**Background**

A restaurant chain wants a three-tray delivery robot that drives itself between kitchen and tables, so that waiters carry less. The chain runs the robots and pays for their repairs. Its own technicians work on site with hand tools.

**Goals**
- Carry 15 kg on each tray. Allow for a fourth tray later, 60 kg in all.
- Each tray offers a surface at least 440 mm long and 350 mm wide, and takes wine glasses 210 mm high. Seated guests reach the top one, so it lies below 1,000 mm.
- Travel at 1.2 m/s and stop within 0.7 m.
- Work 12 hours on a charge and recharge within 5 hours.
- Show menus on a touch screen of at least 12 inches, and mark the tray to unload.

**Constraints**
- Turn on the spot in a 700 mm aisle. Stand no taller than 1,550 mm, so that staff see over it.
- Weigh at most 65 kg empty, for two people to lift.
- Climb 5 degree ramps fully laden, and cross 12 mm door sills with filled glasses.
- Withstand a guest leaning on a tray's front edge with 200 N, and knocks or feet against the base.
- Drinks spilled from the trays must not reach the electrics.
- Staff behind the robot can reach an emergency stop that does not depend on software.
- The existing charging docks press two spring contacts against the robot's back, on its centreline, 62 and 94 mm above the floor. Ceiling markers for positioning are already fitted.
- 2,000 robots a year, at no more than €3,500 each for parts and assembly.
- The maker assembles in house, has sheet-metal, machining and welding shops, and buys castings, mouldings, rubber, extrusions, electronics and finishing from regional suppliers.

**Design reasoning**

**What the route asks of the drive**

I assume 55 kg empty, so 115 kg with 60 kg aboard.
- Ramp: 115 × 9.81 × sin 5° = 98 N.
- Stop: 1.2 m/s² from 1.2 m/s takes 1.2² / (2 × 1.2) = 0.6 m, and 115 × 1.2 = 138 N at the floor.
- A leaning guest: 200 N at the tray's front edge, far ahead of whatever carries the tray.

The drive therefore needs about 140 N of thrust on the level, 98 + 138 = 236 N for a stop on the way down a ramp, and tyres pressed down hard enough to use it.

**Choices that shape the robot**

| Question | Option | Verdict |
|---|---|---|
| Keeping the driven tyres down | Two driven wheels and four castors, all rigid | A hollow in the floor leaves a tyre hanging |
| | Driven wheels pressed down by springs | At a friction of 0.5 they need 276 N at all times, half the empty weight, which leaves too little on the castors |
| | **Rockers, each with a driven wheel and a front castor** | Payload adds grip, and both stay on the floor |
| Motor | Inline gearmotor | Only 61 mm lie between battery cage and arm |
| | **Hub motor** | Leaves the middle to the battery |
| Carrying the trays | Four corner posts | The front pair blocks the guests' reach |
| | **Two uprights, trays cantilevered** | Open front; the supports must take the moment |
| Tray | PC-ABS moulding | For equal stiffness about three times as deep: 40 mm instead of 13, which with trays 232 mm apart leaves 232 − 40 − 2.5 = 189 mm, too little for a 210 mm glass |
| | **Aluminium sheet with welded box tubes** | Thin, and needs no mould |

The drive axle lies near the middle of the base. The farthest point, on the bumper's corner, is about 296 mm from the turning centre, so the robot turns in 0.59 m.

**Rockers that share the load**

Each arm pivots 108 mm ahead of the drive axle and carries a castor whose swivel is 82 mm ahead of the pivot. I estimate 66 N on each driven tyre empty and 140 N with 60 kg aboard.

A rocker alone would let the body nod in a stop. A 4.5 mm square torsion bar through each pivot holds the tail down. Its stiffness is 80,000 × 57.8 / 141 = 32,800 N·mm/rad, or 0.57 N·m a degree. With 2.2 N·m of preload it reaches 5.9 N·m at 6.5 degrees, a shear stress of 5,900 / (0.208 × 4.5³) = 311 MPa; hence hardened 42CrMo4, whose fatigue life at the clamped ends is still to be worked out. Rubber buffers end the travel.

Each hub motor gives 6.5 N·m rated. On a 165 mm tyre that is 79 N, so 158 N for the pair against 138 N needed on the level. The peak of 15 N·m gives 364 N for the stop on a ramp. At 139 rpm it runs 1.2 m/s. The motor's own bearings carry the wheel; flanged plastic bushes carry the pivot.

**A heavy floor and a light mast**

The bottom plate is 6 mm steel, 38 mm above the floor. It is cheap, and its weight helps there. Five posts tie it to a 6 mm aluminium plate that carries the electronics. Two extruded uprights, 44 × 20 mm, rise from that plate to an aluminium crossbar under the head. The 14-inch screen leans back 21 degrees.

**Trays that hang from one side**

The lean acts 311 mm ahead of the uprights' centreline, and 15 kg acts 71 mm ahead. Each support sees 100 × 0.311 + 75 × 0.071 = 36 N·m. Two dowels 30 mm apart take this as 1.2 kN each. With its half of the 175 N weight the front one bears 1.3 kN, or 66 MPa in shear.

Ahead of the supports, the lean alone puts 200 × 185 / (2 × 346) = 53 MPa into the two rails if the sheet gives no help. It does help.

The uprights have threads and dowel holes at five heights: three in use and two spare under tape. A fourth tray fits at 491 mm, for low dishes.

**Keeping drinks out of the electrics**

The deck above the electronics has an upstand with foam seals at the pillars, and a gasket round the nose. Six magnets draw the nose down, so only three screws hold the deck. Loose silicone mats with an 11 mm rim catch small spills and lift out for washing.

**Pieces and processes at 2,000 a year**

| Pieces | Material | Process and what it asks |
|---|---|---|
| Bottom plate, castor brackets, battery cage | S235 | Laser, bend (the plate stays flat), powder coat; one thickness each |
| Head, neck and camera brackets | S235 | Laser, bend, zinc |
| Tray supports | S355 | Laser, bend; pads welded on before coating |
| Upper plate, crossbar, battery lid | 6061 | Laser, tap |
| Trays; rails | 5052; 6063 | Laser, bend; sawn tube, stitch welded |
| Uprights | 6063 | Extruded with screw ports, sawn |
| Swing arms; pivot blocks | 7075; 6061 | Milled; the arm serves both sides |
| Pivot pins | Stainless 420 | Turned in one chucking |
| Covers, deck, pillars, head | PC-ABS | Injection moulded; draft, even walls, few slides |
| Light lenses | PC | Injection moulded |
| Rear window | Acrylic | Laser-cut flat, draped hot |
| Bumper, port cap; mats | EPDM; silicone | Compression moulded |

The price aim decides several of these. The arm and rocker plate serve both sides, the tray needs no mould, and the suspension is passive.

**What is bought**

Hub motors, castors, a 25.6 V 25 Ah lithium iron phosphate pack, computer, display, lidar, three depth cameras, fisheye and ceiling cameras, the switches, and rubber ramps for door sills, which the model doesn't have yet. The ceiling camera reads the existing markers.

**Leads through a narrow mast**

Motor leads leave through the hollow axles, with slack for the rockers, and rise through grommets in the upper plate. Power, light signals and the stop loop climb the left upright; video climbs the right. Both bundles lie in braid where they cross the crossbar's edge. Nearly all boards and units plug in, and the skirt comes off at one inline plug.

The stop button has two contacts. Each opens one of two series switches in the motor supply, without software. The drive controllers keep their own supply, so they can ramp the robot down.

**Building up, and getting back in**

Rockers, wheels and castors go onto the bottom plate first. Then come cage, posts, dock panel and upper plate with its uprights. The band drops over the uprights, followed by battery, boards, skirt and front cover. Crossbar, pillars, head and trays finish it.

To change the battery, a technician takes out the lowest tray, undoes three deck screws, slides the deck out forward, unplugs the pack and the leads on the lid, removes the lid, and lifts the pack by its grip.

**Verdicts**

The wheel brakes, the larger pack, the sill ramps and the band's joint asked for below are not in the model that follows yet, and it must not be released without them.

| Target | Result |
|---|---|
| 15 kg a tray, 200 N lean | Not shown: near a front corner one rail takes 0.83 of the lean, 200 × 185 × 0.83 / 346 = 89 MPa without the sheet's help, but 6063 yields at about 65 MPa beside welds. Count the sheet in or thicken the rails, and work out the dowels for that corner; the uprights, their feet and the sheet between rails and supports are to be tested |
| 60 kg in all | Thrust met, 158 N against 138 on the level and 364 N peak against 236 on a ramp; grip to be tested |
| Tray surface | Met: 486 × 393 mm inside the mat's rim, with rounded corners; at 350 mm wide only 381 mm of length lies between them, so ask the buyer whether a full 440 × 350 mm rectangle must fit |
| 210 mm glasses | Met: the trays sit 232 mm apart, which leaves 1,035 − 815 − 2.5 = 217 mm under the shoulder and 216 on the lower ones; at 257 mm apart only 167 mm would remain under the shoulder. A fourth tray keeps 76 mm and leaves 491 − 351 − 13 − 2.5 = 124 mm below it, so glasses fit on neither: **missed**, and the buyer must say whether low dishes will do there. The middle lights sit at 735 mm, clear of the top tray's supports. Lifting a full glass over the mat's rim, with 232 − 3 − 11 − 210 = 8 mm to spare between the rails of the tray above, is to be tried; under those rails, 10 mm deep, 2 mm are lacking, so a glass there must first be slid inward |
| Top tray | Met: 815 mm |
| Speed; stopping | 1.2 m/s met; 0.6 m on the level to be tested, with 0.1 / 1.2 = 0.08 s left for sensing and reacting, a delay yet to be established; down a 5 degree ramp with 60 kg it would take a friction of 236 / 280 = 0.84, so the map marks such ramps and the controller drives slower there: at most 0.6 m/s, braked at (138 − 98) / 115 = 0.35 m/s², which takes 0.51 m at a friction of 138 / 280 = 0.49, to be tested too |
| 12 hours | **Missed** by the ratings: 640 Wh allows 53 W on average; computer, screen, sensors and lights are rated at 48 W, which leaves 5 W for driving and for holding the brakes asked for below open. The pack must grow to suit the measured draw, and with it the cage and the opening in the upper plate; above 5 × 5.6 = 28 Ah, so must the charging current, so find out first what the existing docks can give |
| Recharge | 25 / 5.6 = 4.5 hours if the dock gives 5.6 A; to be tested |
| Screen; tray marking | Met: 14 inches; lights beside each of the three trays; a fourth needs a further lens in each inner panel |
| Aisle; height | Met: 0.59 m; about 1,370 mm |
| Mass | About 55 kg estimated; to be weighed |
| 5 degree ramp | To be tested; I expect it to need a friction of about 0.5 with 60 kg |
| 12 mm sills with glasses | **Missed**: a heavy load needs a run-up, and a glass is likely to fall at 0.2 m/s; for such sills the robot is to come with small rubber ramps, 12 / tan 5° = 137 mm long each side and still to be proved with filled glasses, and its map bars sills without them |
| Knocks and feet | To be tested |
| Spills | To be tested |
| Emergency stop | Cutting the motor supply: met, by two contacts behind the neck, without software. Braking: **missed**, as the ramp down needs the drive controllers; if they fail, the robot coasts. Each drive wheel needs a spring-applied brake that closes when the button cuts its current, and that staff can release to push the robot: over 98 × 0.0825 / 2 = 4 N·m to hold on a ramp, and how far over without tipping has to be worked out. It must sit in the hub or press on the tyre, as only 5 mm lie between arm and wheel, and holding it open costs charge |
| Dock contacts | Met: strips centred at 62 and 94 mm |
| €3,500 | Not costed, which must be done before release; shared parts, passive suspension and sheet trays serve it |

Three more weak spots remain. There is no holding brake: with the emergency stop pressed, the shorted windings let the robot creep on a ramp until those brakes are in. With a load far forward on the top tray, the rear castors would lift at about 2.2 m/s². A stop at 1.2 m/s² down a 5 degree ramp already counts as 1.2 + 0.86 = 2.06 m/s², so the controller brakes more gently there, at the 0.35 m/s² above. And the band is a closed ring, so replacing it means taking the mast's top apart; it needs a joint that lets it open.

design.py (build123d, millimetres) builds the pieces and their assembly, and ends with product, the parts list, where each made piece names the folder of its shop programs. Part 1 of 5:

FILE: design.py
"""Three-tray restaurant delivery robot. x is forward, y left, z up; the origin lies on the floor under the drive axle."""

import math
from functools import cache

from build123d import *


# Mouldings
WALL, SEAM, BOND, DRAFT = 3, 0.5, 0.15, 1
CORNER_R, ROOT_R = 1.5, 1  # inside corners between walls, and at the roots of ribs and bosses
BOSS_D, PILOT_D = 8.5, 3.3  # bosses for 4.2 tapping screws
INSERT_HOLE = {4: 3.7, 5: 5.5}  # small ends of the drafted holes that M4 and M5 inserts are melted into
WELL_D, WELL_R = 9, 0.5  # wells for screw heads, and the corner of their floors
EDGE_BREAK = 0.3  # brushed onto the laser-cut edges that hands meet
CLEAR = {3: 3.4, 4: 4.5, 5: 5.5, 6: 6.6, 8: 9}
PITCH = {3: 0.5, 4: 0.7, 5: 0.8, 6: 1, 8: 1.25}
PANE_T = 2
REBATE, LEDGE = 1.8, 2.5  # depth and width of the seats of bonded inlays

# Base, seen from above: nose x, half width, nose radius, corner radius. The back is a half circle about REAR_X.
REAR_X = -20
LOW_PLAN, BUMPER_PLAN = (261, 246, 520, 185), (280, 260, 430, 198)
CHIN_PLAN, BAND_PLAN, TOP_PLAN = (253, 244, 400, 215), (275, 249, 285, 222), (272, 247, 252, 240)  # the bumper leads the band by 7
HEM_Z, SHELF_Z, SKIRT_Z, CHIN_Z, BROW_Z, BAND_Z = 37, 180, 199, 206, 256, 295
DECK_Z = BAND_Z + WALL
DECK_RIM, DECK_RIM_X, DECK_SEAL, SEAL_T, SEAL_FITTED = (2.2, 6), 60, (160, 5, 1), 2, 1.4  # upstand behind the pillars' noses, and its foam seals
BAND_FLANGE, GASKET_IN, GASKET_W, GASKET_X = 28, 10, 4, 33  # the flange under the deck; the gasket on it: its middle inside the plan, width and ends
PLATE_Z, PLATE_T, PLATE_NOSE = 44, 6, (120, 7.7)  # top of the bottom plate; width and reach of the nose that backs the bumper
UPPER_Z, UPPER_T = 232, 6  # top of the upper plate
UNDER_Z = UPPER_Z - UPPER_T
SKIRT_EDGE = [(105, 25), (103, 56), (27, 166), (19, 181), (-3, 203)]
FRONT_LIGHT = [(28, 175), (29, 149), (45, 124), (46, 103), (72, 66), (120, 64)]
REAR_LIGHT = [(64, 183, 3), (76, 165, 6), (219, 165, 4), (224, 183, 2)]
REAR_LENS_END = 221.2  # a blunt tip for the gate
BAND_EDGE = [(-300, 200), (0, 200, 30), (21, 180.5, 4), (90, 180.5, 20), (142, CHIN_Z, 60), (232, 233, 200), (282, 254)]
BUMPER_EDGE = [(145, 25), (146, 52, 6), (171, 81), (300, 81), (300, 25)]
BUMPER_PAD, BUMPER_PAD_T = [(141, 25), (142, 53, 8), (169, 84, 6), (300, 84), (300, 25)], 0.8  # the raised seat that frames the bumper
RIBBON_Z, RIBBON_Y, RIBBON_W, RIBBON_T, RIBBON_CHANNEL = 54, 220, 12, 2.2, 22  # the switch behind the bumper: height, ends, section, width of its channel
SKIRT_POSTS = [(x, s * y) for x, y in ((-22, 235), (-128, 204), (-244, 55)) for s in (1, -1)]
FRONT_POSTS = [(x, s * y) for x, y in ((87, 215), (170, 50)) for s in (1, -1)]
CHIN_BOSSES = [(x, s * y) for x, y in ((135, 180), (222, 72)) for s in (1, -1)]
BAND_POSTS, RIM_POSTS, DECK_POSTS = [(12, 228), (12, -228)], [(-200, 140), (-200, -140)], [(105, 0)]  # standoffs; those at the rim carry both band and deck
VISOR_X, VISOR_GATE_Y = 136, 196  # the visor's ends, and its gate there
VISOR_POSTS = [(x, s * y) for x, y in ((234, 54), (152, 189)) for s in (1, -1)]  # they carry the visor's flange
MAGNETS = [(x, s * y) for x, y in ((248, 40), (221, 115), (171, 175)) for s in (1, -1)]  # in that flange; with 15 N each they draw the deck onto its gasket
MAGNET_D, KEEPER_D, KEEPER_T = 10, 12, 1
STUD, KEY_WAY = 6, 10  # studs of standoffs and buffers; holes that a key reaches through
FRAME_POSTS, POST_D = [(95, 193), (95, -193), (-108, 190), (-108, -190), (-125, 0)], 14
LIDAR_X, LIDAR_D, LIDAR_VIEW, SLOT_BACK = 218, 44, 240, 188
DEPTH_AT, DEPTH_TURN, DEPTH_PANE = (225, 132, 276.5), 32, (82, 21)
CHIN_CAMERA_AT, CHIN_TILT, CHIN_PANE = (260, 0, 239), 12, (80, 15)
FISHEYE_AT, FISHEYE_TILT = (256, 0, 155), 14
FISHEYE_PANE = [(-51, 19, 5), (-36, -19, 9), (36, -19, 9), (51, 19, 5)]
BEACON_Z, BEACON_PANE = 250, (56, 22)
DOCK_HALF, DOCK_TOP, PORT_Z, PORT_X, PORT = 42, 154, 128, -258, (58, 30)
CONTACT_Z, CONTACT_X, CONTACT_L, CONTACT_LEG, CONTACT_W, CONTACT_T = (62, 94), -280, 45, 22, 6.3, 0.8  # the legs are 6.3 x 0.8 spade tabs
DOCK_X, DOCK_BOSSES, DOCK_FEET = -262, [(y, z) for y in (34, -34) for z in (62, 101)], [(-245, 20), (-245, -20)]  # face and screws of the dock bracket
CAP_FACE, CAP_HEM, TETHER_D, TETHER_DROP, TETHER_RUN, TETHER_BOSS = 17.5, 7, 2.5, 10, 30, 5.5  # the port cap's face and hem above the well's floor, and its tail
CAP_TAB = [(18, CAP_FACE), (PORT[0] / 2 - 0.2, CAP_FACE), (41, 20), (41, 22), (38, 22), (28, 19.7), (20, 19.7)]  # it stands off the panel, for a fingertip

# Pillars: the barrel as (radius, z), and the bevel between its inner edge and its crease, each as (x, z)
HOOD_Z, INNER_Y, PANEL_T, PILLAR_T = 299, 211, 2.5, 3.5
BARREL = [(249.5, 285), (252.5, 440), (253.5, 595), (253.5, 750), (252, 905), (249, 1060), (242.5, 1215)]
BEVEL = [((38, 285), (6, 291)), ((67, 326), (38, 336)), ((83, 385), (53, 392)), ((82, 440), (50, 440)), ((71, 540), (37, 536)), ((49, 730), (14, 726)),
         ((26, 920), (-7, 916)), ((15, 1010), (-16, 1002)), ((1, 1054), (-28, 1037)), ((-26, 1082), (-47, 1061))]
BEVEL_REAR = [(13, 1114, 1092), (30, 1139, 1124), (50, 1162, 1147), (70, 1179, 1163), (90, 1185, 1168), (110, 1179, 1163)]  # degrees round the back, z of edge, z of crease
PILLAR_SEAM, SEAM_GROOVE, HEM_BEVEL = [(-116, 480), (80, 548)], (1, 0.6), (15, 1.8)  # the seam's line; its width and depth; height and depth of the lower edge's bevel
WINDOW_R, WINDOW_T, WINDOW_LEAN, WINDOW_AT = 250, 3, 0.5, (-21, 0, 760)
WINDOW_X, JAMB_X = -110, -124
WINDOW = [(-300, 428), (WINDOW_X, 482, 6), (WINDOW_X, 988, 60), (-158, 1048, 120), (-300, 1102)]
WINDOW_SCREWS, WINDOW_HOLE, WINDOW_PAD = [(22.3 + 0.3 * k, 499 + 156 * k) for k in range(4)], 4, 6  # degrees round the back, z; the holes let the acrylic grow
SHELL_HOLES, BAND_HOLES = [(28, 1112), (32, 1064)], [(20, 276), (20, 224), (7, 209), (2, 209)]  # degrees round the back, z
POWER_X, POWER_Z, POWER_TILT = -266.95, 1128, 2.1
POWER_D, POWER_FLANGE = 22, 25  # 22 mm panel switch
STAY_T, STAY_TURN, STAY_TILT, STAY_AT, STAY_FEET = 3, 30, 1.7, (244.3, 1088), [(222, 7), (222, -7)]  # the stays behind those holes: radius and z of the face
SEAM_PAD, SEAM_SCREW_Y, SEAM_SCREW_RISE, COVER_SCREW_Z = (11, 3.8), 14, 22, (325, 385)  # pads at the shells' joint: depth under the skin, height
SEAM_PILOT, SEAM_CLEAR = 1.7, 2.6  # for ST2.2 screws
BUTTON_FEET = [(-172, 11), (-172, -11)]
UPRIGHT_X, UPRIGHT_L, UPRIGHT_W, UPRIGHT_TOP = -60, 44, 20, 1043
UPRIGHT_Y = INNER_Y + PANEL_T + UPRIGHT_W / 2
SHELL_SCREWS, SHELL_BOSS_Y = [(30, 368), (10, 530), (-12, 700), (-16, 830)], 235
PANEL_SCREW_Z, PANEL_FLOAT = (400, 760, 1000), 1.2  # the middle screw places the panel; at the others it floats this far up and down
LENS_LEAN, LENS, LENS_Z, BEZEL = 7, (14, 72), (427, 735, 960), (21, 96, 0.6)
LENS_X = [47 - (z - LENS_Z[0]) * math.tan(math.radians(LENS_LEAN)) for z in LENS_Z]

# Trays
TRAY_FRONT, TRAY_L, TRAY_W, TRAY_T = 261, 500, 420, 3
TRAY_Z, SPARE_Z = [351 + 232 * k for k in range(3)], (491, 679)
FLANGE_X, FLANGE_H, FLANGE_HOLE = (-131, 142), 21, (50, 10)
TRAY_SCREW_X, TRAY_SCREW_Y = (-100, 55), 192
SUPPORT_X, SUPPORT_T, SUPPORT_DROP, SUPPORT_PAD_DROP = (-112, 32, 66), 4, 34, 22  # back, end of the web, front
SUPPORT_SCREW_DROP, DOWEL_DROP, DOWEL, DOWEL_HOLE = 26, 16, (5, 12), (5.1, 6)  # two dowels take each support's moment
RAIL, RAIL_X, RAIL_Y, CROSS_RAIL_X = (30, 10, 1.5), (-110, 205), 137, 160  # box tube under the tray
SUPPORT_PAD, SUPPORT_PAD_T = (43, 24, 2), 3
TAPE, TAPE_T = (UPRIGHT_L + 5, SUPPORT_DROP + 8, 4), 0.3
MAT_T, MAT_RIM, RIPPLE = 2, 11, 0.5

# Shoulder, neck and head
LIP_Z, LINER_Z, NECK_Z, NECK_X, HOOD_X, NECK_TOP, STOP_Z = 1045, 1035, 1199, -203, -236, 1306, 1229
SHOULDER = [(3, 1015), (-8, 1055), (-33, 1086), (-70, 1117), (-125, 1141), (-185, 1164), (-260, 1192)]  # side line, (x, z)
CROWN = (11, 6)  # the middle stands this far ahead of and above the side line
PLINTH_MOUTH = [(-47, 65), (-51.5, 71.5, 2), (-66, 57, 2), (-73, 54)]  # trims the wall square where it would run out thin under the head
PLINTH = [(1070, -27, 84, -70, 120, -222, 64), (1143, -37, 74, -74, 102, -216, 55), (1166, -62, 56, -86, 74, -212, 51), (NECK_Z, -72, 46, -90, 61, NECK_X, 41)]
SHOULDER_BOSSES = [(x, s * y) for x, y in ((-52, 140), (-80, 172)) for s in (1, -1)]
SHOULDER_LIGHT = [(186, 1079, 1), (183, 1050, 1), (176, 1055), (122, 1051, 1), (122, 1055, 1), (177, 1068)]
CROSSBAR_T = 6
CROSSBAR_Z = UPRIGHT_TOP + CROSSBAR_T
SHOULDER_FOOT_Z = CROSSBAR_Z + 40
HEAD_AT, HEAD_LEAN = (-53.5, 0, 1264), 21
HEAD_W, HEAD_H, HEAD_R, FRAME_T, HEAD_T = 338, 226, 24, 19, 52
SCREEN, GLASS_T, GLASS_IN = (310, 174), 2, 3.5  # 14-inch, 16:9
GLASS_GAP, GLASS_TAPE, GLASS_SUNK = 0.8, 0.8, 0.2  # room a side for the frame's scatter and shrinking in the cold; foam tape; depth under the rim
GLASS_SEAT, FRAME_WINDOW = GLASS_T + GLASS_TAPE, (SCREEN[0] + 9, SCREEN[1] + 15)
FRAME_BACK = GLASS_SEAT + PANEL_T
HEAD_BOSSES = [(x, y) for x in (-146, 146) for y in (-101, 101)]
HEAD_BOLTS, HEAD_WAY, HEAD_WAY_D, HEAD_PILOT_D = [(x, y) for x in (-26, 26) for y in (12, 48)], (0, -15), 30, 36
FACE_CAMERA_AT, FACE_CAMERA_D, LIGHT_SENSOR_AT = (-70, 101.5), 11, (-48, 101.5)
GLASS_SPOTS = [(FACE_CAMERA_AT, FACE_CAMERA_D), (LIGHT_SENSOR_AT, 3)]
MIC_X, MIC_PORT, STICK_X = [22 * k - 55 for k in range(6)], 1.5, 95  # the microphones' ports are in the head's top
STICK_SOCKET, CRADLE_T, CRADLE_H = (16, 9, 14), 2.4, 12  # the USB socket's body, and the ribs that back it
DIMPLES = [(x, s * y) for x, y in ((-140, 154), (-126, 150), (-203, 88)) for s in (1, -1)]
CEILING_X, CEILING_D, CEILING_T, NECK_SCREWS = -196, 18.4, 1, [(12, 1293), (-12, 1293)]

# Running gear
WHEEL_D, TYRE_W, TRACK, HUB_D, STATOR_D, STACK = 165, 45, 415, 132, 112, 24  # 6.5-inch hub motor
AXLE_D, AXLE_FLATS, AXLE_BORE, HUB_BEARING, HUB_BEARING_Z = 15, 12, 7.5, (32, 9), (-21, 10)  # bearings 6002
AXLE_Z, PIVOT_X, SWING = WHEEL_D / 2, 108, 6.5  # each arm is a rocker between a drive wheel and a front castor, so payload adds grip
ARM_Y, ARM_T, ARM_H, EYE_R, CAP_L, CAP_W, CAP_T, CAP_PITCH = 152, 28, 42, 16, 46, 25, 10, 28
ARM_NOSE, ROCKER_T, ROCKER_SCREW_X = PIVOT_X + 45, 6, (PIVOT_X + 17, PIVOT_X + 37)
PIN_D, PIN_BORE, PIN_SEAT, PIN_L, BUSH = 16, 10, 14, 60, (18, 12, 24, 1)  # bush: outside, length, flange, its thickness
BLOCK_T, END_PLAY, CLIP_T, CLIP_GROOVE = 40, 0.2, 1, 15.2
BLOCK_Y = ARM_Y - END_PLAY - BUSH[3] - BLOCK_T / 2
CLIP_Y = BLOCK_Y - BLOCK_T / 2 - BUSH[3] - END_PLAY
BLOCK_HOLES, ANCHOR_HOLES = [(0, 11), (0, -11)], [(8, 0), (-8, 0)]
BLOCK_DOWELS, BLOCK_DOWEL_HOLE = [(-10, 14), (-10, -14)], (5.05, 7.5)  # two dowels aim each drive wheel
BAR, BAR_L, BAR_PLAY, ANCHOR_T, ANCHOR_BORE = 4.5, 179, 0.15, 24, 6.6  # torsion bar, 0.57 Nm a degree; set screws take up its play
LEVER_T, LEVER_R, LEVER_REACH = 12, 10, 30
# The levers point back, so the bars hold the body's tail down: in a stop the tyres slide before the rear castors lift.
# The bars are drawn untwisted: two more turns of each lever's screw give 2.2 Nm. A tyre then carries 66 N empty and 140 N fully laden
LEVER_Y = (ANCHOR_T + LEVER_T) / 2 + SEAM
PRELOAD_SCREWS = [(PIVOT_X - LEVER_REACH, s * LEVER_Y) for s in (1, -1)]
BUFFER_X, BUFFER = PIVOT_X - 56, (15, 10, 4)  # above the arm: diameter, height, stud
LOWER_BUFFER_X, LOWER_BUFFER = PIVOT_X - 98, (20, 5, 6)  # under the arm's tail
CAP_NOTCH, CAP_NOTCH_X = (20, 62, 3), -10  # in the bottom plate: the axle cap dips into it as that buffer gives
STOP_X, STOP_W, STOP_T, STOP_WEB, STOP_HOLES = BUFFER_X + 11, 52, 5, -18, [(-13, -34), (13, -34)]
BUFFER_Y, STOP_TOP = ARM_Y + ARM_T / 2, 2 * AXLE_Z - PLATE_Z
FRONT_CASTOR, REAR_CASTOR, REAR_CASTOR_TURN = (190, 100), (-184, 105), 20  # as far out as they can swivel inside the covers, over the rockers' whole travel
CASTORS = {f"{end} {name}": (x, s * y) for end, (x, y) in (("front", FRONT_CASTOR), ("rear", REAR_CASTOR)) for name, s in (("left", 1), ("right", -1))}
CASTOR_WELL, BRACKET_T, CASTOR_FEET = 136, 3, [(x, y) for x in (-11, 11) for y in (-85, 85)]
SKIDS, SKID_D, SKID_H = [(-254, 38), (-254, -38)], 20, 23  # they stop a backward tip, 15 above the floor

# Frame and electrics
BATTERY, BATTERY_X, BATTERY_SOCKET = (134, 176, 182), -9, (-50, 58, 3)  # the socket stands on its top
PAD, PAD_X, PAD_T, PAD_FITTED = (84, 130, 8), 8, 3, 2
CAGE_T, CAGE_X, CAGE_TOP, CAGE_LIP, CAGE_FEET = 2, (-52, 12), 185, 100, [(x, y) for x in (-64, 24) for y in (-100, 100)]
BATTERY_Z = PLATE_Z + CAGE_T + PAD_FITTED
BATTERY_TOP = BATTERY_Z + BATTERY[2]
LID_Z, LID_SCREWS = UPPER_Z + UPPER_T, [(x, s * y) for x, y in ((-28, 97), (69, 83)) for s in (1, -1)]
SCREW_PORTS, PORT_SHIFT, PORT_THREAD, SIDE_THREAD = (-15, 15), 2, 20, {6: 13, 3: 8}  # the ports lie outboard, beyond the side screws' tips
UPRIGHT_VOID = [(x, y, 1.5) for x, y in ((-10.5, -4), (10.5, -4), (10.5, 7), (-10.5, 7))]
GUSSET_T, GUSSET_Z, GUSSET_FEET = 4, (256, 278), [(-20, -32), (20, -32)]
GROMMETS, GROMMET_D = [(0, 128), (0, -128), (150, 0), (-218, 0)], 30
BOARD_T, BOARD_LIFT, BOARD_EDGE = 1.6, 10, 5
BOARDS = {"Base board": ((110, 180), [(-137, 0, UPPER_Z)]), "Drive board": ((84, 76), [(74, 132, UPPER_Z), (74, -132, UPPER_Z)]),
          "Shoulder board": ((56, 110), [(-130, 0, CROSSBAR_Z)])}
COMPUTER, COMPUTER_X, COMPUTER_FEET = (90, 130, 34), 28, [(x, y) for x in (-27, 27) for y in (-71, 71)]
SOCKETS = {"USB-A": (13, 6, 12), "USB-C": (9, 3.2, 6.5), "JST GH 4": (6.4, 4.2, 3), "JST XH 4": (12.4, 5.8, 5), "JST XH 5": (14.9, 5.8, 5), "XT60": (15.6, 8.3, 7), "SMA": (8, 8, 4)}  # wide, high, deep
PC_PORTS = {"Depth camera left": ("USB-A", 1, 50), "Depth camera right": ("USB-A", 1, -50), "Chin camera": ("USB-A", 1, 26), "Fisheye camera": ("USB-A", 1, -26),
            "Lidar": ("JST GH 4", 1, 10), "Antenna": ("SMA", 1, -9), "Computer": ("JST XH 4", -1, 20), "Video": ("USB-C", -1, -45)}  # socket, front or back, y
PC_PORT_Z, DISPLAY_PORTS, DISPLAY_T = 13, {"USB-C": HEAD_WAY[1] - 5, "JST XH 5": HEAD_WAY[1] + 5}, 16
CONTROLLER, CONTROLLER_PORTS = (130, 80), {"Face camera": -50, "Microphone array": 50}  # the display's controller, and x of the sockets in its top
CAMERA, CAMERA_BACK, CAMERA_PITCH, MOUNT_T, MOUNT_FEET = (72, 18, 22), -26.5, 44, 2, [(-52, 18), (-52, -18)]
LIDAR_BODY = (50, 16)
ANTENNA, ANTENNA_AT = (10, 40, 2), (255, 0, BAND_Z - WALL)  # stuck under the visor's flange, away from the metal
RESISTOR, RESISTOR_AT, RESISTOR_HOLES, RESISTOR_TAGS = (49, 28, 15), (-146, -132), [(19.85, 10.7), (-19.85, -10.7)], 70  # 50 W aluminium-housed resistor
BRACKET_FEET, HEAD_BRACKET_T, SPEAKER_AT = [(x, y) for x in (-86, -50) for y in (-50, 50)], 5, [(32, -150), (-32, -150)]
NECK_BRACKET_Z, NECK_BRACKET_T, NECK_BOLTS = 1283, 3, [(10, 24), (-10, 24)]
DISPLAY_BACK = HEAD_T + HEAD_BRACKET_T  # the display's two sockets reach out through the head and its bracket

# Pin orders of the sockets that boards and harnesses share
CONTROL_PINS, PHASE_PINS = ["VLOGIC", "GND", "CANH", "CANL", "RUN"], ["U", "V", "W"]
SENSOR_PINS = ["+5V", "GND", "ENC_A", "ENC_B", "HALL_U", "HALL_V", "HALL_W", "TEMP"]
RISER_PINS = ["+12V", "GND", "STOP_A", "STOP_B", "BUTTON", "CAM_TX", "CAM_RX", "TRAY_DATA", "TOP_LAMP"]

# The load
BUCKET_AT, GLASSES_AT = (137, -78), [(172, 96), (75, 140)]
BOTTLE_TURN, BOTTLE_LEAN, BOTTLE_FOOT = 234, 31.6, 40.7

# Short-trail swivel castor
CASTOR_D = 75  # wheel diameter
CASTOR_W = 25  # tread width
CASTOR_H = 100  # total height, floor to plate top
CASTOR_PL = 77  # plate length
CASTOR_PW = 67  # plate width
CASTOR_PT = 2.5  # plate thickness
CASTOR_HX = 61.5  # bolt holes apart, along the plate's length
CASTOR_HY = 51.5  # bolt holes apart, along its width
CASTOR_HOLE = 8.2  # bolt hole
CASTOR_OFF = 20  # axle behind the swivel axis
CASTOR_HUB = 32  # hub length, between the fork's legs
CASTOR_AXLE = 8  # axle bolt
CASTOR_T = 2.5  # fork sheet thickness
CASTOR_RACE = 50  # diameter of the swivel bearing
CASTOR_RH = 9  # height of the swivel bearing

# Loudspeaker, as sold
SPEAKER_W = 40  # frame's width, both ways
SPEAKER_DEEP = 18  # depth behind the flange
SPEAKER_CUT = 37  # cut-out
SPEAKER_PITCH = 33  # between the screw holes, both ways
SPEAKER_HOLE = 3.2  # screw hole
SPEAKER_TRAY = 8  # basket depth
SPEAKER_MAG = 30  # magnet diameter
SPEAKER_MAG_T = 6  # magnet thickness
SPEAKER_MAG_ID = 14  # magnet's hole
SPEAKER_PLATE = 2  # thickness of each steel plate at the magnet

# Emergency stop, as sold
ESTOP_D = 16  # threaded body in the hole
ESTOP_COLLAR = 20  # collar diameter
ESTOP_COLLAR_H = 5  # collar height
ESTOP_HEAD = 30  # mushroom head diameter
ESTOP_HEAD_H = 14  # head height
ESTOP_RISE = 27  # head's top above the panel, without a key
ESTOP_TRAVEL = 4  # travel to the latch
ESTOP_KEY_D = 0  # lock barrel in the head, 0 for twist release
ESTOP_PANEL = 2  # panel thickness that it is drawn for
ESTOP_MAX_PANEL = 3.5  # thickest panel
ESTOP_NUT = 20  # fixing ring diameter
ESTOP_NUT_H = 4  # fixing ring height
ESTOP_DEEP = 28  # depth behind the panel's front, without solder tabs
ESTOP_BLOCK_W = 8.8  # width of one contact block
ESTOP_BLOCK_L = 17.8  # length of the contact blocks
ESTOP_BLOCKS = 2  # contact blocks side by side
ESTOP_SCREW = 0  # head of a terminal screw, turned from behind (0: solder tabs)
ESTOP_TERM_W = 2.8  # solder tab's width (0: screw terminals)
ESTOP_TERM_T = 0.5  # solder tab's thickness
ESTOP_TERM_L = 6  # solder tab's length

BOTTOM, TOP = (Align.CENTER, Align.CENTER, Align.MIN), (Align.CENTER, Align.CENTER, Align.MAX)
SIDES = {"left": 1, "right": -1}


def sin(degrees):
    return math.sin(math.radians(degrees))


def cos(degrees):
    return math.cos(math.radians(degrees))


def tan(degrees):
    return math.tan(math.radians(degrees))


def facing(at, turn=0, tilt=0):
    """A plane that looks forward, turned to the left and tilted up; its y runs upward."""
    return Plane(at, (-sin(turn), cos(turn), 0), (cos(turn) * cos(tilt), sin(turn) * cos(tilt), sin(tilt)))


def handed(at, side):
    return (at[0], side * at[1], *at[2:])


HEAD = facing(HEAD_AT, 0, HEAD_LEAN)
DEPTH_PLANES = [facing(handed(DEPTH_AT, s), s * DEPTH_TURN) for s in (1, -1)]
CHIN_PLANE, FISHEYE_PLANE = facing(CHIN_CAMERA_AT, 0, -CHIN_TILT), facing(FISHEYE_AT, 0, FISHEYE_TILT)
WINDOW_PLACE = Location(WINDOW_AT, (0, WINDOW_LEAN, 0))


def figure(points):
    """A polygon; a third number rounds that corner."""
    turn = sum(a[0] * b[1] - a[1] * b[0] for a, b in zip(points, [*points[1:], points[0]]))
    with BuildSketch() as sketch:
        Polygon(*[p[:2] for p in (points if turn > 0 else points[::-1])], align=None)
        for x, y, radius in (p for p in points if len(p) > 2):
            fillet(sketch.vertices().sort_by_distance((x, y, 0))[0], radius)
    return sketch.sketch


def both_sides(points):
    """A half outline at +y, closed by its mirror image."""
    return [*points, *(handed(p, -1) for p in points[::-1])]


def prism(plane, points, start, end):
    with BuildPart() as part:
        with BuildSketch(plane.offset(start)):
            add(figure(points))
        extrude(amount=end - start)
    return part.part


def across(points, y0=-300, y1=300):
    """An (x, z) outline drawn across the robot."""
    return prism(Plane.XZ, points, -y1, -y0)


def taper(plane, *sections):
    """A ruled loft through (height, sketch) sections over a plane."""
    return Solid.make_loft([(plane.offset(z) * sketch).face().outer_wire() for z, sketch in sections], ruled=True)


def oblong(width, height, radius=None):
    with BuildSketch() as sketch:
        RectangleRounded(width, height, radius or height / 2 - 0.5)
    return sketch.sketch


def outline(plan, grow=0):
    """The base's outline: a nose arc, two corner arcs, straight sides and a half circle."""
    nose, half, r_nose, r_corner = plan
    y, x_nose = half - r_corner, nose - r_nose
    turn = math.degrees(math.asin(y / (r_nose - r_corner)))
    x = x_nose + (r_nose - r_corner) * cos(turn)
    with BuildSketch() as sketch:
        with BuildLine():
            CenterArc((x_nose, 0), r_nose + grow, -turn, 2 * turn)
            CenterArc((x, y), r_corner + grow, turn, 90 - turn)
            Line((x, half + grow), (REAR_X, half + grow))
            CenterArc((REAR_X, 0), half + grow, 90, 180)
            Line((REAR_X, -half - grow), (x, -half - grow))
            CenterArc((x, -y), r_corner + grow, -90, 90 - turn)
        make_face()
    return sketch.sketch


def level_edges(part, z):
    return [e for e in part.edges() if all(abs(e.position_at(t).Z - z) < 1e-4 for t in (0, 0.5, 1))]


def inside_corners(part, least=30):
    """The edges along which two faces meet in a hollow, and turn by more than this angle."""
    sides, found = {}, []
    for face in part.faces():
        for edge in face.edges():
            sides.setdefault(edge, []).append(face)
    for edge, faces in (item for item in sides.items() if len(item[1]) == 2):
        one, other = (face.normal_at(edge @ 0.5) for face in faces)
        if one.get_angle(other) > least and one.cross(other).dot(edge % 0.5) < 0:
            found.append(edge)
    return found


def tier(*rows):
    """A body through rows of (plan, grow, z); a fourth number rounds the edge at that row."""
    with BuildPart() as part:
        add(taper(Plane.XY, *[(row[2], outline(*row[:2])) for row in rows]))
        for row in (r for r in rows if len(r) > 3):
            fillet(level_edges(part, row[2]), row[3])
    return part.part


def peg(plane, d, length, draft=DRAFT):
    """A drafted pin: d across on the plane, growing over its length behind it."""
    return Solid.make_cone(d / 2 + length * tan(draft), d / 2, length, plane.offset(-length))


def rod(plane, d, start, end):
    return Solid.make_cylinder(d / 2, end - start, plane.offset(start))


def level(x, y, z, way=1):
    return Plane((x, y, z), (1, 0, 0), (0, 0, way))


def other_hand(piece):
    with BuildPart() as part:
        add(piece.mirror(Plane.XZ))
    return part.part


# ---------------------------------------------------------------- base covers
def behind_skirt_edge(shift):
    return [*((x + shift, z) for x, z in SKIRT_EDGE), (SKIRT_EDGE[-1][0] + shift - 8, 240), (-320, 240), (-320, SKIRT_EDGE[0][1])]


def skirt_body(inset, *top_radius):
    """The skirt's bulk, bevelled along its top and its slanted front edges."""
    with BuildPart() as part:
        add(tier((LOW_PLAN, 15 - inset, HEM_Z - inset), (LOW_PLAN, 6.5 - inset, 187 - inset / 3), (LOW_PLAN, -1 - inset / 2, SKIRT_Z - inset, *top_radius)))
        add(taper(Plane.XZ, *[(y, figure(behind_skirt_edge(back - 1.4 * inset))) for y, back in ((-275, -17), (-235, 7), (235, 7), (275, -17))]), mode=Mode.INTERSECT)
    return part.part


@cache
def skirt_shell():
    with BuildPart() as part:
        add(skirt_body(0))
        add(skirt_body(WALL, CORNER_R), mode=Mode.SUBTRACT)
        add(tier((LOW_PLAN, -22, HEM_Z - 10), (LOW_PLAN, -26, SKIRT_Z + 10)), mode=Mode.SUBTRACT)
        add(tier((LOW_PLAN, 8, HEM_Z - 10), (LOW_PLAN, -4.5, SKIRT_Z + 10)) & across([(-20, 0), (-8, 240), (150, 240), (150, 0)]), mode=Mode.SUBTRACT)
    return part.part


def dock_gap(grow=0):
    return prism(Plane.YZ, [(-DOCK_HALF - 3 - grow, 20), (DOCK_HALF + 3 + grow, 20), (DOCK_HALF + grow, DOCK_TOP + grow, 6), (-DOCK_HALF - grow, DOCK_TOP + grow, 6)], -300, -240)


def rear_light_window(grow=0):
    return taper(Plane.YZ, *[(x, offset(figure(REAR_LIGHT), grow + more)) for x, more in ((-125, -1.2), (-335, 2.4))])


def skirt_windows():
    ledge = split(skirt_body(REBATE), Plane.XZ.offset(4 - REAR_LENS_END), mode=Mode.PRIVATE)  # it ends short of the lens's gate mark
    window = rear_light_window(-LEDGE) + (rear_light_window() - ledge)
    return [window, window.mirror(Plane.XZ)]


def front_light_ledge(grow):
    return skirt_body(REBATE - grow) - across(around((LEDGE + grow, LEDGE + grow), FRONT_LIGHT))


@cache
def skirt_moulding():
    with BuildPart() as part:
        add(skirt_shell())
        add([across(FRONT_LIGHT) - front_light_ledge(0), dock_gap()], mode=Mode.SUBTRACT)
        add([rod(level(x, y, SKIRT_Z), CLEAR[4], -5, 1) for x, y in SKIRT_POSTS], mode=Mode.SUBTRACT)
    return part.part


def make_skirt():
    with BuildPart() as part:
        add(skirt_moulding())
        add(skirt_windows(), mode=Mode.SUBTRACT)
    return part.part


def inlay(plane, points, start, end):
    """What fills a window of this outline, less the bond line."""
    with BuildPart() as part:
        with BuildSketch(plane.offset(start)):
            add(figure(points))
            offset(amount=-BOND, kind=Kind.INTERSECTION)
        extrude(amount=end - start)
    return part.part


@cache
def make_front_lens_left():
    with BuildPart() as part:
        add(skirt_shell())
        add(inlay(Plane.XZ, FRONT_LIGHT, -300, 0), mode=Mode.INTERSECT)
        add(front_light_ledge(BOND), mode=Mode.SUBTRACT)
    return part.part


def make_front_lens_right():
    return other_hand(make_front_lens_left())


@cache
def make_rear_lens_left():
    with BuildPart() as part:
        add(skirt_shell())
        add(rear_light_window(-BOND), mode=Mode.INTERSECT)
        split(bisect_by=Plane.XZ.offset(-REAR_LENS_END))
        add(skirt_body(REBATE - BOND), mode=Mode.SUBTRACT)
    return part.part


def make_rear_lens_right():
    return other_hand(make_rear_lens_left())


def behind_slot(back):
    """The plan of all that lies behind the lidar's field, set back by this much."""
    lean = LIDAR_VIEW / 2 - 90
    apex = LIDAR_X + 4 - back / cos(lean)
    return figure(both_sides([(SLOT_BACK - back, (apex - SLOT_BACK + back) / tan(lean)), (apex - 280 * tan(lean), 280), (-280 - back, 280)]))


def front_body(inset):
    return tier((LOW_PLAN, 12 - inset, HEM_Z - inset), (LOW_PLAN, -inset, SHELF_Z - inset, 5 - inset))


def scoop(grow):
    """The fisheye's recess, open toward the lidar slot."""
    def mouth(flare):
        return figure([(-63 - flare, 45), (-38 - flare, -22 - flare / 2, 10), (38 + flare, -22 - flare / 2, 10), (63 + flare, 45)])
    return taper(FISHEYE_PLANE, (-grow, mouth(grow / 2)), (16, mouth(24 + 2 * grow)))


def front_windows():
    return [rod(facing(FISHEYE_PLANE.offset(-WALL / 2).origin), 19, -5, 120), rod(facing((LOW_PLAN[0], 0, RIBBON_Z)), 8, 7, 120)]


def bumper_seat(grow):
    return tier((LOW_PLAN, 12 + BUMPER_PAD_T + grow, HEM_Z), (LOW_PLAN, BUMPER_PAD_T + grow, SHELF_Z))


@cache
def front_moulding():
    with BuildPart() as part:
        add(front_body(0) - scoop(0))
        add(bumper_seat(0) & across(BUMPER_PAD))
        add(front_body(WALL) - taper(FISHEYE_PLANE, (-WALL, figure([(-66, 45), (-30, -50), (30, -50), (66, 45)])), (16, figure([(-94, 45), (-58, -50), (58, -50), (94, 45)]))), mode=Mode.SUBTRACT)
        fillet([e for e in inside_corners(part) if e.center().Z > FISHEYE_AT[2] - 15], CORNER_R)  # behind the scoop
        add(across(behind_skirt_edge(2.2)), mode=Mode.SUBTRACT)
        add(taper(Plane.XY, (SHELF_Z - 10, behind_slot(32)), (SHELF_Z + 1, behind_slot(32.2))) & prism(Plane.YZ, [(-238.5, 160), (238.5, 160), (238, 190), (-238, 190)], -60, 200), mode=Mode.SUBTRACT)
        with BuildSketch(Plane.XY.offset(SHELF_Z)):  # slots that pass the frame posts
            with Locations(*[(x - 20, y) for x, y in FRAME_POSTS[:2]]):
                SlotCenterToCenter(40, POST_D + 3)
        extrude(amount=-WALL - 1, taper=-DRAFT, mode=Mode.SUBTRACT)
        add([rod(level(x, y, SHELF_Z), CLEAR[4], -WALL, 0) for x, y in FRONT_POSTS], mode=Mode.SUBTRACT)
        for y in (24, -24):  # ribs that stand on the bottom plate when the bumper is trodden on
            add((rib(level(264, y, FISHEYE_AT[2], -1), 22, FISHEYE_AT[2] - PLATE_Z - SEAM, 3.2, 0.5) & front_body(1)) - scoop(1))
            fillet([e for e in inside_corners(part) if abs(e.center().Y - y) < 2 and e.length > 10], ROOT_R)
    return part.part


def make_front_cover():
    with BuildPart() as part:
        add(front_moulding())
        add(front_windows(), mode=Mode.SUBTRACT)
    return part.part


def ribbon_room(width, end_y):
    low, high = RIBBON_Z - width / 2, RIBBON_Z + width / 2
    return bumper_seat(BOND + RIBBON_T) & across([(0, low), (300, low), (300, high), (0, high)], -end_y, end_y)


def make_bumper():
    """Bonded along its edges; its middle bridges a channel and presses the ribbon switch."""
    with BuildPart() as part:
        add(tier((BUMPER_PLAN, 1.5, HEM_Z + SEAM), (BUMPER_PLAN, 2, 66, 8), (LOW_PLAN, 11, 79)))
        add(across(BUMPER_EDGE), mode=Mode.INTERSECT)
        add([bumper_seat(BOND), ribbon_room(RIBBON_CHANNEL, RIBBON_Y + 2)], mode=Mode.SUBTRACT)
    return part.part


def make_bumper_switch():
    with BuildPart() as part:
        add(ribbon_room(RIBBON_W, RIBBON_Y))
        add(bumper_seat(BOND), mode=Mode.SUBTRACT)
    return part.part


def chin_scoop(grow):
    """The camera's recess; it runs out downward, so that it draws."""
    width, x = CHIN_PANE[0] + 4, CHIN_CAMERA_AT[0] - grow
    flared = taper(CHIN_PLANE, (-grow, oblong(width + 0.8 * grow, 100, 1)), (12, oblong(width + 24 + 2.8 * grow, 100, 1)))
    return flared & across([(x - 2.3, 200), (300, 200), (300, 260), (x - 1.3, 260)])


def chin_body(inset):
    with BuildPart() as part:
        add(tier((CHIN_PLAN, -0.7 * inset, CHIN_Z + inset, 4 - inset), (BAND_PLAN, -3.6 - 0.7 * inset, BROW_Z - 4 + inset)))
        add(chin_scoop(inset), mode=Mode.SUBTRACT)
    return part.part


def chin_windows():
    return [taper(facing(CHIN_CAMERA_AT), (-6, oblong(CHIN_PANE[0] - 6, CHIN_PANE[1] - 5)), (150, oblong(CHIN_PANE[0] - 3, CHIN_PANE[1] - 2)))]


def slot_back():
    """The back wall of the lidar's slot, rounded into its roof."""
    with BuildPart() as part:
        add(taper(Plane.XY, (SHELF_Z + SEAM, behind_slot(0.4)), (CHIN_Z, behind_slot(0))))
        with BuildSketch(Plane.XY.offset(CHIN_Z)):
            offset(behind_slot(0), WALL, kind=Kind.INTERSECTION)
        extrude(amount=1)
        fillet(inside_corners(part), CORNER_R)
    return part.part


@cache
def chin_moulding():
    with BuildPart() as part:
        add(chin_body(0))
        add(chin_body(WALL), mode=Mode.SUBTRACT)
        add(slot_back() & tier((CHIN_PLAN, -4.7, SHELF_Z), (CHIN_PLAN, -4.2, CHIN_Z + 2)))
        add(taper(Plane.XY, (SHELF_Z, behind_slot(2.6)), (BROW_Z, behind_slot(3.9))), mode=Mode.SUBTRACT)
        add(rod(level(LIDAR_X, 0, CHIN_Z), LIDAR_D + 2, -1, WALL + 1), mode=Mode.SUBTRACT)
        add(across([(60, UPPER_Z), (150, UPPER_Z), (200, BROW_Z), (60, BROW_Z)]), mode=Mode.SUBTRACT)  # low wings, so that it comes out under the band
        add([peg(level(x, y, UNDER_Z), BOSS_D, UNDER_Z - CHIN_Z - WALL + 1) for x, y in CHIN_BOSSES])
        fillet([e for e in inside_corners(part) if e.is_closed], ROOT_R)
        add([peg(level(x, y, CHIN_Z + WALL, -1), PILOT_D - 0.2, 30, 0.5) for x, y in CHIN_BOSSES], mode=Mode.SUBTRACT)
    return part.part


def make_chin():
    with BuildPart() as part:
        add(chin_moulding())
        add(chin_windows(), mode=Mode.SUBTRACT)
    return part.part


@cache
def band_body(inset):
    return tier((BAND_PLAN, 1.5 - inset, SHELF_Z - 5 - inset), (BAND_PLAN, -inset, BROW_Z), (TOP_PLAN, -inset, BAND_Z - inset, 5 - inset))


def visor_zone(grow):
    ends = across([(VISOR_X - grow, 300), (VISOR_X - grow, 284, 5), (160 - grow, 258 - grow, 10), (300, 259.5 - grow), (300, 300)])
    bridge = figure([(-101 + grow, 250), (-72 + grow, 281 - grow, 8), (72 - grow, 281 - grow, 8), (101 - grow, 250)])
    return ends - taper(Plane.YZ, (200, bridge), (310, Pos(0, 1.5) * bridge))


def visor_ledges(grow):
    """Three tongues of the band that the visor is lowered onto."""
    bridge = prism(Plane.YZ, [(-61 - grow, 275), (61 + grow, 275), (60 + grow, 285 + grow), (-60 - grow, 285 + grow)], 200, 300)
    return band_body(REBATE - grow) & (bridge + across([(130, 286 + grow), (141 + grow, 286 + grow), (158 + grow, 266 + grow), (158.5 + grow, 255), (130, 255)]))


def round_the_back(turn, z, side):
    return facing((REAR_X, 0, z), side * (90 + turn))


def band_windows():
    return [taper(facing((-262, 0, BEACON_Z), 180), (0, oblong(*BEACON_PANE)), (100, oblong(*BEACON_PANE)))]


@cache
def band_moulding():
    with BuildPart() as part:
        add(band_body(0))
        add(band_body(WALL), mode=Mode.SUBTRACT)
        with BuildSketch(Plane.XY.offset(BAND_Z - WALL - 1)):  # opening in the flange, with ways for the uprights and their cables
            add(outline(TOP_PLAN, -BAND_FLANGE))
            with Locations((UPRIGHT_X + 16, 0)):
                RectangleRounded(UPRIGHT_L + 34, 2 * UPRIGHT_Y + UPRIGHT_W + 1, 4)
            with Locations((VISOR_X, 0)):  # clears the stub of the visor's gate
                Rectangle(2, 2 * VISOR_GATE_Y + 10)
        extrude(amount=10, mode=Mode.SUBTRACT)
        add([across([*BAND_EDGE, (290, 150), (-300, 150)]), visor_zone(BOND) - visor_ledges(0)], mode=Mode.SUBTRACT)
        add([rod(level(x, y, BAND_Z), CLEAR[4], -5, 1) for x, y in BAND_POSTS + RIM_POSTS], mode=Mode.SUBTRACT)
    return part.part


def make_band():
    with BuildPart() as part:
        add(band_moulding())
        add(band_windows(), mode=Mode.SUBTRACT)
        add([rod(round_the_back(turn, z, s), 4, 243, 260) for turn, z in BAND_HOLES for s in (1, -1)], mode=Mode.SUBTRACT)
    return part.part


def camera_pocket(plane, grow):
    width, height = DEPTH_PANE
    return taper(plane, (-grow, oblong(width + 2 + grow, height + 1 + 2 * grow)), (22, oblong(width + 56 + 3.5 * grow, height + 8 + 2 * grow)))


@cache
def visor_moulding():
    with BuildPart() as part:
        add(band_body(0) - [camera_pocket(plane, 0) for plane in DEPTH_PLANES])
        add(band_body(WALL) - [camera_pocket(plane, 2) for plane in DEPTH_PLANES], mode=Mode.SUBTRACT)
        add(visor_zone(0), mode=Mode.INTERSECT)
        add(visor_ledges(BOND), mode=Mode.SUBTRACT)
        with BuildSketch(Plane.XY.offset(BAND_Z - WALL - 0.2)):  # the band's flange goes on round the nose and roofs the cameras; two ears reach the front posts
            add(outline(TOP_PLAN, -BAND_FLANGE))
            with Locations(*VISOR_POSTS[:2]):
                add(figure(both_sides([(20, 13), (-7, 6, 5)])), mode=Mode.SUBTRACT)
        extrude(amount=10, mode=Mode.SUBTRACT)
        for plane in DEPTH_PLANES:
            add(taper(plane, (1, oblong(DEPTH_PANE[0] - 4, DEPTH_PANE[1] - 5)), (-2.5, oblong(DEPTH_PANE[0] - 10, DEPTH_PANE[1] - 6))), mode=Mode.SUBTRACT)
    return part.part


def make_visor():
    with BuildPart() as part:
        add(visor_moulding())
        add([countersink(level(x, y, BAND_Z), 4) for x, y in VISOR_POSTS], mode=Mode.SUBTRACT)
        add(holes(level(0, 0, BAND_Z), MAGNETS, MAGNET_D + 0.2, -WALL - 1, 1), mode=Mode.SUBTRACT)
    return part.part


def countersink(plane, d):
    """The seat of an ISO 10642 head."""
    return Solid.make_cone(0, 1.12 * d + 1, 1.12 * d + 1, plane.offset(-1.12 * d)) + rod(plane, CLEAR[d], -8, 0)


def sunk_slot(plane, d, reach):
    """The seat of an ISO 10642 head, drawn out by this much each way along the plane's y."""
    with BuildPart() as part:
        with BuildSketch(Plane(plane.origin, plane.x_dir, -plane.y_dir)):
            half = [(CLEAR[d] / 2, -8), (CLEAR[d] / 2, CLEAR[d] / 2 - 1.12 * d), (1.12 * d + 1, 1)]
            add(figure([*half, *((-x, z) for x, z in half[::-1])]))
        extrude(amount=reach, both=True)
        add([countersink(Plane(plane.location * Pos(0, s * reach)), d) for s in (1, -1)])
    return part.part


def well_floors(part):
    return [e for e in inside_corners(part) if e.is_closed and abs(e.radius - WELL_D / 2) < 0.01]


def rib(plane, length, height, root=1.8, draft=DRAFT):
    """A drafted rib along the plane's x."""
    return taper(plane, *[(z, figure(both_sides([(length / 2 - less, root / 2 - less), (less - length / 2, root / 2 - less)]))) for z, less in ((-1, 0), (height, (height + 1) * tan(draft)))])


BAND_GATES, GATE_POCKET = [(105, 205.2), (105, -205.2), (-239, 0)], (12, 0.8)  # on the inner edge of the band's flange, under pockets in the deck

DECK_GATE, FRAME_GATE, SPRUE_D = level(0, 0, BAND_Z - 6, -1), level(0, 10 - HEAD_H / 2, -FRAME_T, -1), 4.5  # stubs of the sprues, which touch nothing


def inside_rim(inset):
    """The deck's plan, less the pillars' feet."""
    with BuildSketch() as sketch:
        add(outline(TOP_PLAN, -7.5 - inset))
        for s in (1, -1):
            side = INNER_Y - SEAL_FITTED - inset
            add(figure([(-200, s * side), (DECK_RIM_X + inset, s * side, 3 + inset), (DECK_RIM_X + inset, s * 255), (-200, s * 255)]), mode=Mode.SUBTRACT)
    return sketch.sketch


def gasket_plan(grow=0):
    """A strip round the nose, from pillar to pillar."""
    with BuildSketch() as sketch:
        add(outline(TOP_PLAN, GASKET_W / 2 + grow - GASKET_IN))
        add(outline(TOP_PLAN, -GASKET_W / 2 - grow - GASKET_IN), mode=Mode.SUBTRACT)
        split(bisect_by=Plane.YZ.offset(GASKET_X - grow))
    return sketch.sketch


def make_deck():
    """It lies between the pillars, and is drawn out forward to reach battery, boards and fuses. A rim keeps spills out behind, and a gasket round the nose."""
    thick, high = DECK_RIM
    rim = taper(Plane.XY, (DECK_Z - 1, inside_rim(0)), (DECK_Z + high, inside_rim(0.1))) - taper(Plane.XY, (DECK_Z - 1, inside_rim(thick)), (DECK_Z + high, inside_rim(thick - 0.2)))
    with BuildPart() as part:
        add(tier((TOP_PLAN, -2.5, BAND_Z), (TOP_PLAN, -2.6, DECK_Z - 1.2), (TOP_PLAN, -3.8, DECK_Z)))
        add(rim & across([(-300, BAND_Z), (DECK_RIM_X + 16, BAND_Z), (DECK_RIM_X + 2, DECK_Z + high + 1), (-300, DECK_Z + high + 1)]))
        add([rib(level(-10, y, BAND_Z, -1), 380, 6) for y in (-90, -30, 30, 90)])
        add([rib(Plane((x, 0, BAND_Z), (0, 1, 0), (0, 0, -1)), 340, 5) for x in (-130, -45, 40, 125)])
        add([peg(level(x, y, BAND_Z - WALL, -1), BOSS_D, WALL + 1) for x, y in DECK_POSTS])
        add(peg(DECK_GATE, SPRUE_D, 7))
        add([peg(level(x, y, BAND_Z + GATE_POCKET[1]), GATE_POCKET[0], GATE_POCKET[1], 45) for x, y in BAND_GATES], mode=Mode.SUBTRACT)
        foot = [(-200, INNER_Y - SEAM), (40, INNER_Y - SEAM, 2), (10, 255), (-200, 255)]
        add([prism(Plane.XY, [handed(corner, s) for corner in foot], BAND_Z, DECK_Z) for s in (1, -1)], mode=Mode.SUBTRACT)
        with BuildSketch(Plane.XY.offset(BAND_Z)):  # the gasket's groove
            add(gasket_plan(1))
        extrude(amount=SEAL_FITTED, mode=Mode.SUBTRACT)
        add([countersink(level(x, y, DECK_Z), 4) for x, y in RIM_POSTS + DECK_POSTS], mode=Mode.SUBTRACT)  # the screws have a sealing patch under the head
        add(holes(level(0, 0, BAND_Z), MAGNETS, KEEPER_D + SEAM, 0, KEEPER_T), mode=Mode.SUBTRACT)
    return part.part


def make_deck_gasket():
    with BuildPart() as part:
        extrude(gasket_plan(), amount=SEAL_T)
    return part.part


def make_deck_seal():
    with BuildPart() as part:
        extrude(oblong(*DECK_SEAL), amount=SEAL_T)
    return part.part


PORT_PLANE = facing((PORT_X, 0, PORT_Z), 180)
PORT_SEATS = [facing((PORT_X, y, PORT_Z), 180) for y in (13, -13)]
DOCK_SEATS = [facing((DOCK_X, y, z)) for y, z in DOCK_BOSSES]


def port_well(grow):
    return taper(PORT_PLANE, (-grow, oblong(PORT[0] + 2 * grow, PORT[1] + 2 * grow, 5 + grow)), (25, oblong(PORT[0] + 1 + 2 * grow, PORT[1] + 1 + 2 * grow, 5.5 + grow)))


def make_dock_panel():
    with BuildPart() as part:
        add(skirt_body(0) & dock_gap(-SEAM))
        for z in CONTACT_Z:  # flat lands under the contact strips
            add(taper(facing((CONTACT_X, 0, z), 180), (-6, oblong(CONTACT_L + 9, 14, 4)), (0, oblong(CONTACT_L + 6, 11, 2.5))))
        add(skirt_body(WALL) - port_well(2), mode=Mode.SUBTRACT)
        add(port_well(0), mode=Mode.SUBTRACT)
        add([rod(seat, 16.2, -3, 1) for seat in PORT_SEATS] + holes(PORT_PLANE, [(0, -TETHER_DROP)], TETHER_D + 0.5, -3, 1), mode=Mode.SUBTRACT)
        add([peg(seat, BOSS_D, 16) & skirt_body(1) for seat in DOCK_SEATS])
        add([peg(seat.offset(-10.6).reverse(), PILOT_D - 0.2, 11, 0.5) for seat in DOCK_SEATS], mode=Mode.SUBTRACT)
        for z in CONTACT_Z:
            add(taper(facing((CONTACT_X, 0, z)), (WALL, oblong(CONTACT_L - 10, 6, 2)), (10, oblong(CONTACT_L - 9, 7, 2.5))), mode=Mode.SUBTRACT)
            for y in (CONTACT_L / 2 - 1.2, 1.2 - CONTACT_L / 2):  # slots for the strip's legs
                add(taper(facing((CONTACT_X, y, z)), (0, oblong(2.6, CONTACT_W + 0.2, 0.2)), (10, oblong(3, CONTACT_W + 0.6, 0.4))), mode=Mode.SUBTRACT)
    return part.part


def make_port_cap():
    """A rubber cap that lies free in the charging well but for a bead on its thin skirt. It has a pull tab, and a barbed tail through the well's floor."""
    def plan(grow):
        return oblong(PORT[0] + 2 * grow, PORT[1] + 2 * grow, 5 + grow)
    barb = -2 - TETHER_RUN
    boss = taper(level(0, -TETHER_DROP - TETHER_BOSS / 2, 0), *[(z, oblong(TETHER_BOSS, 2 * TETHER_BOSS, 2)) for z in (0, CAP_FACE)])  # the tail begins level with the hem, where the tool parts
    with BuildPart() as part:
        add(taper(Plane.XY, (CAP_HEM, plan(-0.5)), (9, plan(0.5)), (10.5, plan(-0.2)), (CAP_FACE, plan(-0.2))))
        add(taper(Plane.XY, (CAP_HEM - 1, plan(-1.6)), (CAP_FACE - 2.5, plan(-1.8))) - boss, mode=Mode.SUBTRACT)
        add(across(CAP_TAB, -9, 9))
        with Locations((0, -TETHER_DROP)):
            add(turned([(0, barb - 5), (0.9, barb - 5), (2, barb), (TETHER_D / 2, barb), (TETHER_D / 2, CAP_FACE - 2), (0, CAP_FACE - 2)]))
    return part.part


def pane(sketch):
    with BuildPart() as part:
        extrude(sketch, amount=PANE_T)
    return part.part


def make_depth_pane():
    return pane(oblong(*DEPTH_PANE))


def make_chin_pane():
    return pane(oblong(*CHIN_PANE))


def make_fisheye_pane():
    with BuildPart() as part:
        add(pane(figure(FISHEYE_PANE)))
        Hole(8.5)
    return part.part


# ---------------------------------------------------------------- pillars
@cache
def barrel(inset, inner):
    """The left half of the upright barrel: round at the back, straight along the side."""
    with BuildPart() as part:
        for radius, z in BARREL:
            with BuildSketch(Plane.XY.offset(z)):
                with BuildLine():
                    skin, room = (CenterArc((REAR_X, 0), r, 90, 90) for r in (radius - inset, inner))
                    Polyline(skin @ 0, (110, radius - inset), (110, inner), room @ 0)
                    Line(skin @ 1, room @ 1)
                make_face()
        loft()
        split(bisect_by=Plane((0, 250, HOOD_Z - inset), z_dir=(0, -tan(0.6), 1)))
    return part.part


def barrel_radius(z):
    (r0, z0), (r1, z1) = next(pair for pair in zip(BARREL, BARREL[1:]) if pair[1][1] >= z)
    return r0 + (r1 - r0) * (z - z0) / (z1 - z0)


def bevel_face(inset):
    """The facet that runs up the pillar's front edge and on round the shoulder."""
    pairs = [(Vector(x, INNER_Y, z), Vector(u, barrel_radius(w), w)) for (x, z), (u, w) in BEVEL]
    pairs += [tuple(Vector(REAR_X - r * sin(turn), r * cos(turn), h) for r, h in ((INNER_Y, z), (barrel_radius(w), w))) for turn, z, w in BEVEL_REAR]
    rails, run = ([], []), [0]
    for k, (edge, crease) in enumerate(pairs):
        along = pairs[min(k + 1, len(pairs) - 1)][0] - pairs[max(k - 1, 0)][0]
        inward = along.cross(crease - edge).normalized() * inset
        rails[0].append(edge - (crease - edge) * 0.35 + inward)
        rails[1].append(crease + (crease - edge) * 0.25 + inward)
        run.append(run[-1] + (pairs[min(k + 1, len(pairs) - 1)][0] - edge).length)
    return Face.make_surface_from_curves(*[Edge.make_spline(rail, parameters=run[:-1]) for rail in rails])


@cache
def pillar_body(inset):
    parts = barrel(inset, INNER_Y - inset).split(bevel_face(inset), keep=Keep.ALL)
    return max(parts, key=lambda solid: solid.volume)


def window_drum(inset):
    return WINDOW_PLACE * Solid.make_cylinder(WINDOW_R - inset, 800, Plane.XY.offset(-400))


def window_screw_planes(side):
    return [Plane(WINDOW_PLACE * facing((0, 0, z - WINDOW_AT[2]), side * (90 + turn)).offset(WINDOW_R).location) for turn, z in WINDOW_SCREWS]


POWER_PLANE = facing((POWER_X, 0, POWER_Z), 180, POWER_TILT)
BUTTON_SEAT = POWER_PLANE.offset(-SEAM_PAD[0])
BUTTON_PADS = [Plane(BUTTON_SEAT.location * Pos(0, s * SEAM_SCREW_RISE)) for s in (1, -1)]
COVER_PADS = [facing((REAR_X - barrel_radius(z) + SEAM_PAD[0], 0, z), 180) for z in COVER_SCREW_Z]
SEAM_SCREWS = [(-s * SEAM_SCREW_Y, 0) for s in (1, -1)]
STAY_FACE = facing((STAY_AT[0], 0, STAY_AT[1]), 0, STAY_TILT)
STAY_PLACES = [Location((REAR_X, 0, 0), s * (90 + STAY_TURN)) for s in (1, -1)]


def stay_taps(side):
    return [(side * STAY_AT[0] * sin(turn - STAY_TURN), z - STAY_AT[1]) for turn, z in SHELL_HOLES]


def shell_screw_planes(side):
    return [Plane(STAY_PLACES[side < 0] * STAY_FACE.location * Pos(*spot, PILLAR_T + 0.25)) for spot in stay_taps(side)]


def seam_pilots(side):
    return [Plane(pad.location * Pos(*SEAM_SCREWS[side < 0])) for pad in BUTTON_PADS + COVER_PADS]


def inward(x, y, z):
    """A plane on the left pillar that looks at the trays."""
    return Plane((x, y, z), (1, 0, 0), (0, -1, 0))


def hem_bevel():
    high, deep = HEM_BEVEL
    radius = barrel_radius(HOOD_Z + high)
    rows = [(HOOD_Z + high * k, shoulder_plan(radius + deep * (k - 1), 120)) for k in (-0.5, 1.5)]
    return across([(-300, rows[0][0]), (110, rows[0][0]), (110, rows[1][0]), (-300, rows[1][0])]) - taper(Plane.XY, *rows)


def behind_jamb():
    face = JAMB_X + PANEL_T
    return window_drum(WINDOW_T + 4) & prism(Plane.XY, [(face, INNER_Y - 1), (face + 30 * tan(DRAFT), INNER_Y + 29), (-90, INNER_Y + 29), (-90, INNER_Y - 1)], 400, 1100)


@cache
def pillar_moulding():
    low, high = WINDOW[1][1] + 4, WINDOW[2][1] - 8
    opening = taper(Plane.XZ, (-250, figure(WINDOW)), (1, offset(figure(WINDOW), -3, kind=Kind.INTERSECTION)))
    with BuildPart() as jamb:  # the window's seat, and the wall that closes the pillar behind
        add(rib(Plane(((JAMB_X + WINDOW_X + WALL) / 2, 245, (low + high) / 2), (0, 0, 1), (0, -1, 0)), high - low + 1, 34, WINDOW_X + WALL - JAMB_X + 1) & barrel(1.5, INNER_Y - 5))
        add([behind_jamb(), opening - window_drum(WINDOW_T)], mode=Mode.SUBTRACT)
        fillet([e for e in inside_corners(jamb) if e.center().X < JAMB_X + 2 * PANEL_T], CORNER_R)
    with BuildPart() as part:
        add(pillar_body(0))
        add(hem_bevel(), mode=Mode.SUBTRACT)
        add(pillar_body(PILLAR_T), mode=Mode.SUBTRACT)
        add(opening, mode=Mode.SUBTRACT)
        add(jamb.part)
        fillet([e for e in inside_corners(part) if e.length > 100 and abs(e.center().X - WINDOW_X) > 1], PILLAR_T / 2)  # behind the crease and the jamb; the window's rebate stays square
        add([peg(inward(*plane.offset(-WINDOW_T - WINDOW_PAD).origin), 6.5, 8) & window_drum(WINDOW_T + 1) for plane in window_screw_planes(1)])
        for x, z in SHELL_SCREWS:
            deep = barrel_radius(z) - PILLAR_T - SHELL_BOSS_Y
            add(peg(inward(x, SHELL_BOSS_Y, z), BOSS_D, deep + 1.5))
            add(peg(Plane((x, SHELL_BOSS_Y + deep + 0.6, z), z_dir=(0, 1, 0)), PILOT_D - 0.2, deep + 1, 0.5), mode=Mode.SUBTRACT)
        for pad in BUTTON_PADS + COVER_PADS:
            deep, high = SEAM_PAD
            sections = [(y, figure(both_sides([(-deep, high / 2 + grow), (grow - 0.15, high / 2 + grow)]))) for y, grow in ((2, 0), (70, 0.6))]
            add(taper(Plane(pad.origin, -pad.z_dir, (0, 1, 0)), *sections) & barrel(1.5, INNER_Y - 5))
        add(rod(POWER_PLANE, POWER_FLANGE + 2 * SEAM, -6, 1), mode=Mode.SUBTRACT)
        add(across(strip(PILLAR_SEAM, SEAM_GROOVE[0]), INNER_Y + 2, 300) - pillar_body(SEAM_GROOVE[1]), mode=Mode.SUBTRACT)
    return part.part


@cache
def make_pillar_shell_left():
    with BuildPart() as part:
        add(pillar_moulding())
        add([countersink(plane, 3) for plane in shell_screw_planes(1)] + [rod(plane, SEAM_PILOT, -1, 8) for plane in seam_pilots(1)], mode=Mode.SUBTRACT)
        add([rod(plane, 2.3, -12, 0) for plane in window_screw_planes(1)], mode=Mode.SUBTRACT)
    return part.part


def make_pillar_shell_right():
    return other_hand(make_pillar_shell_left())
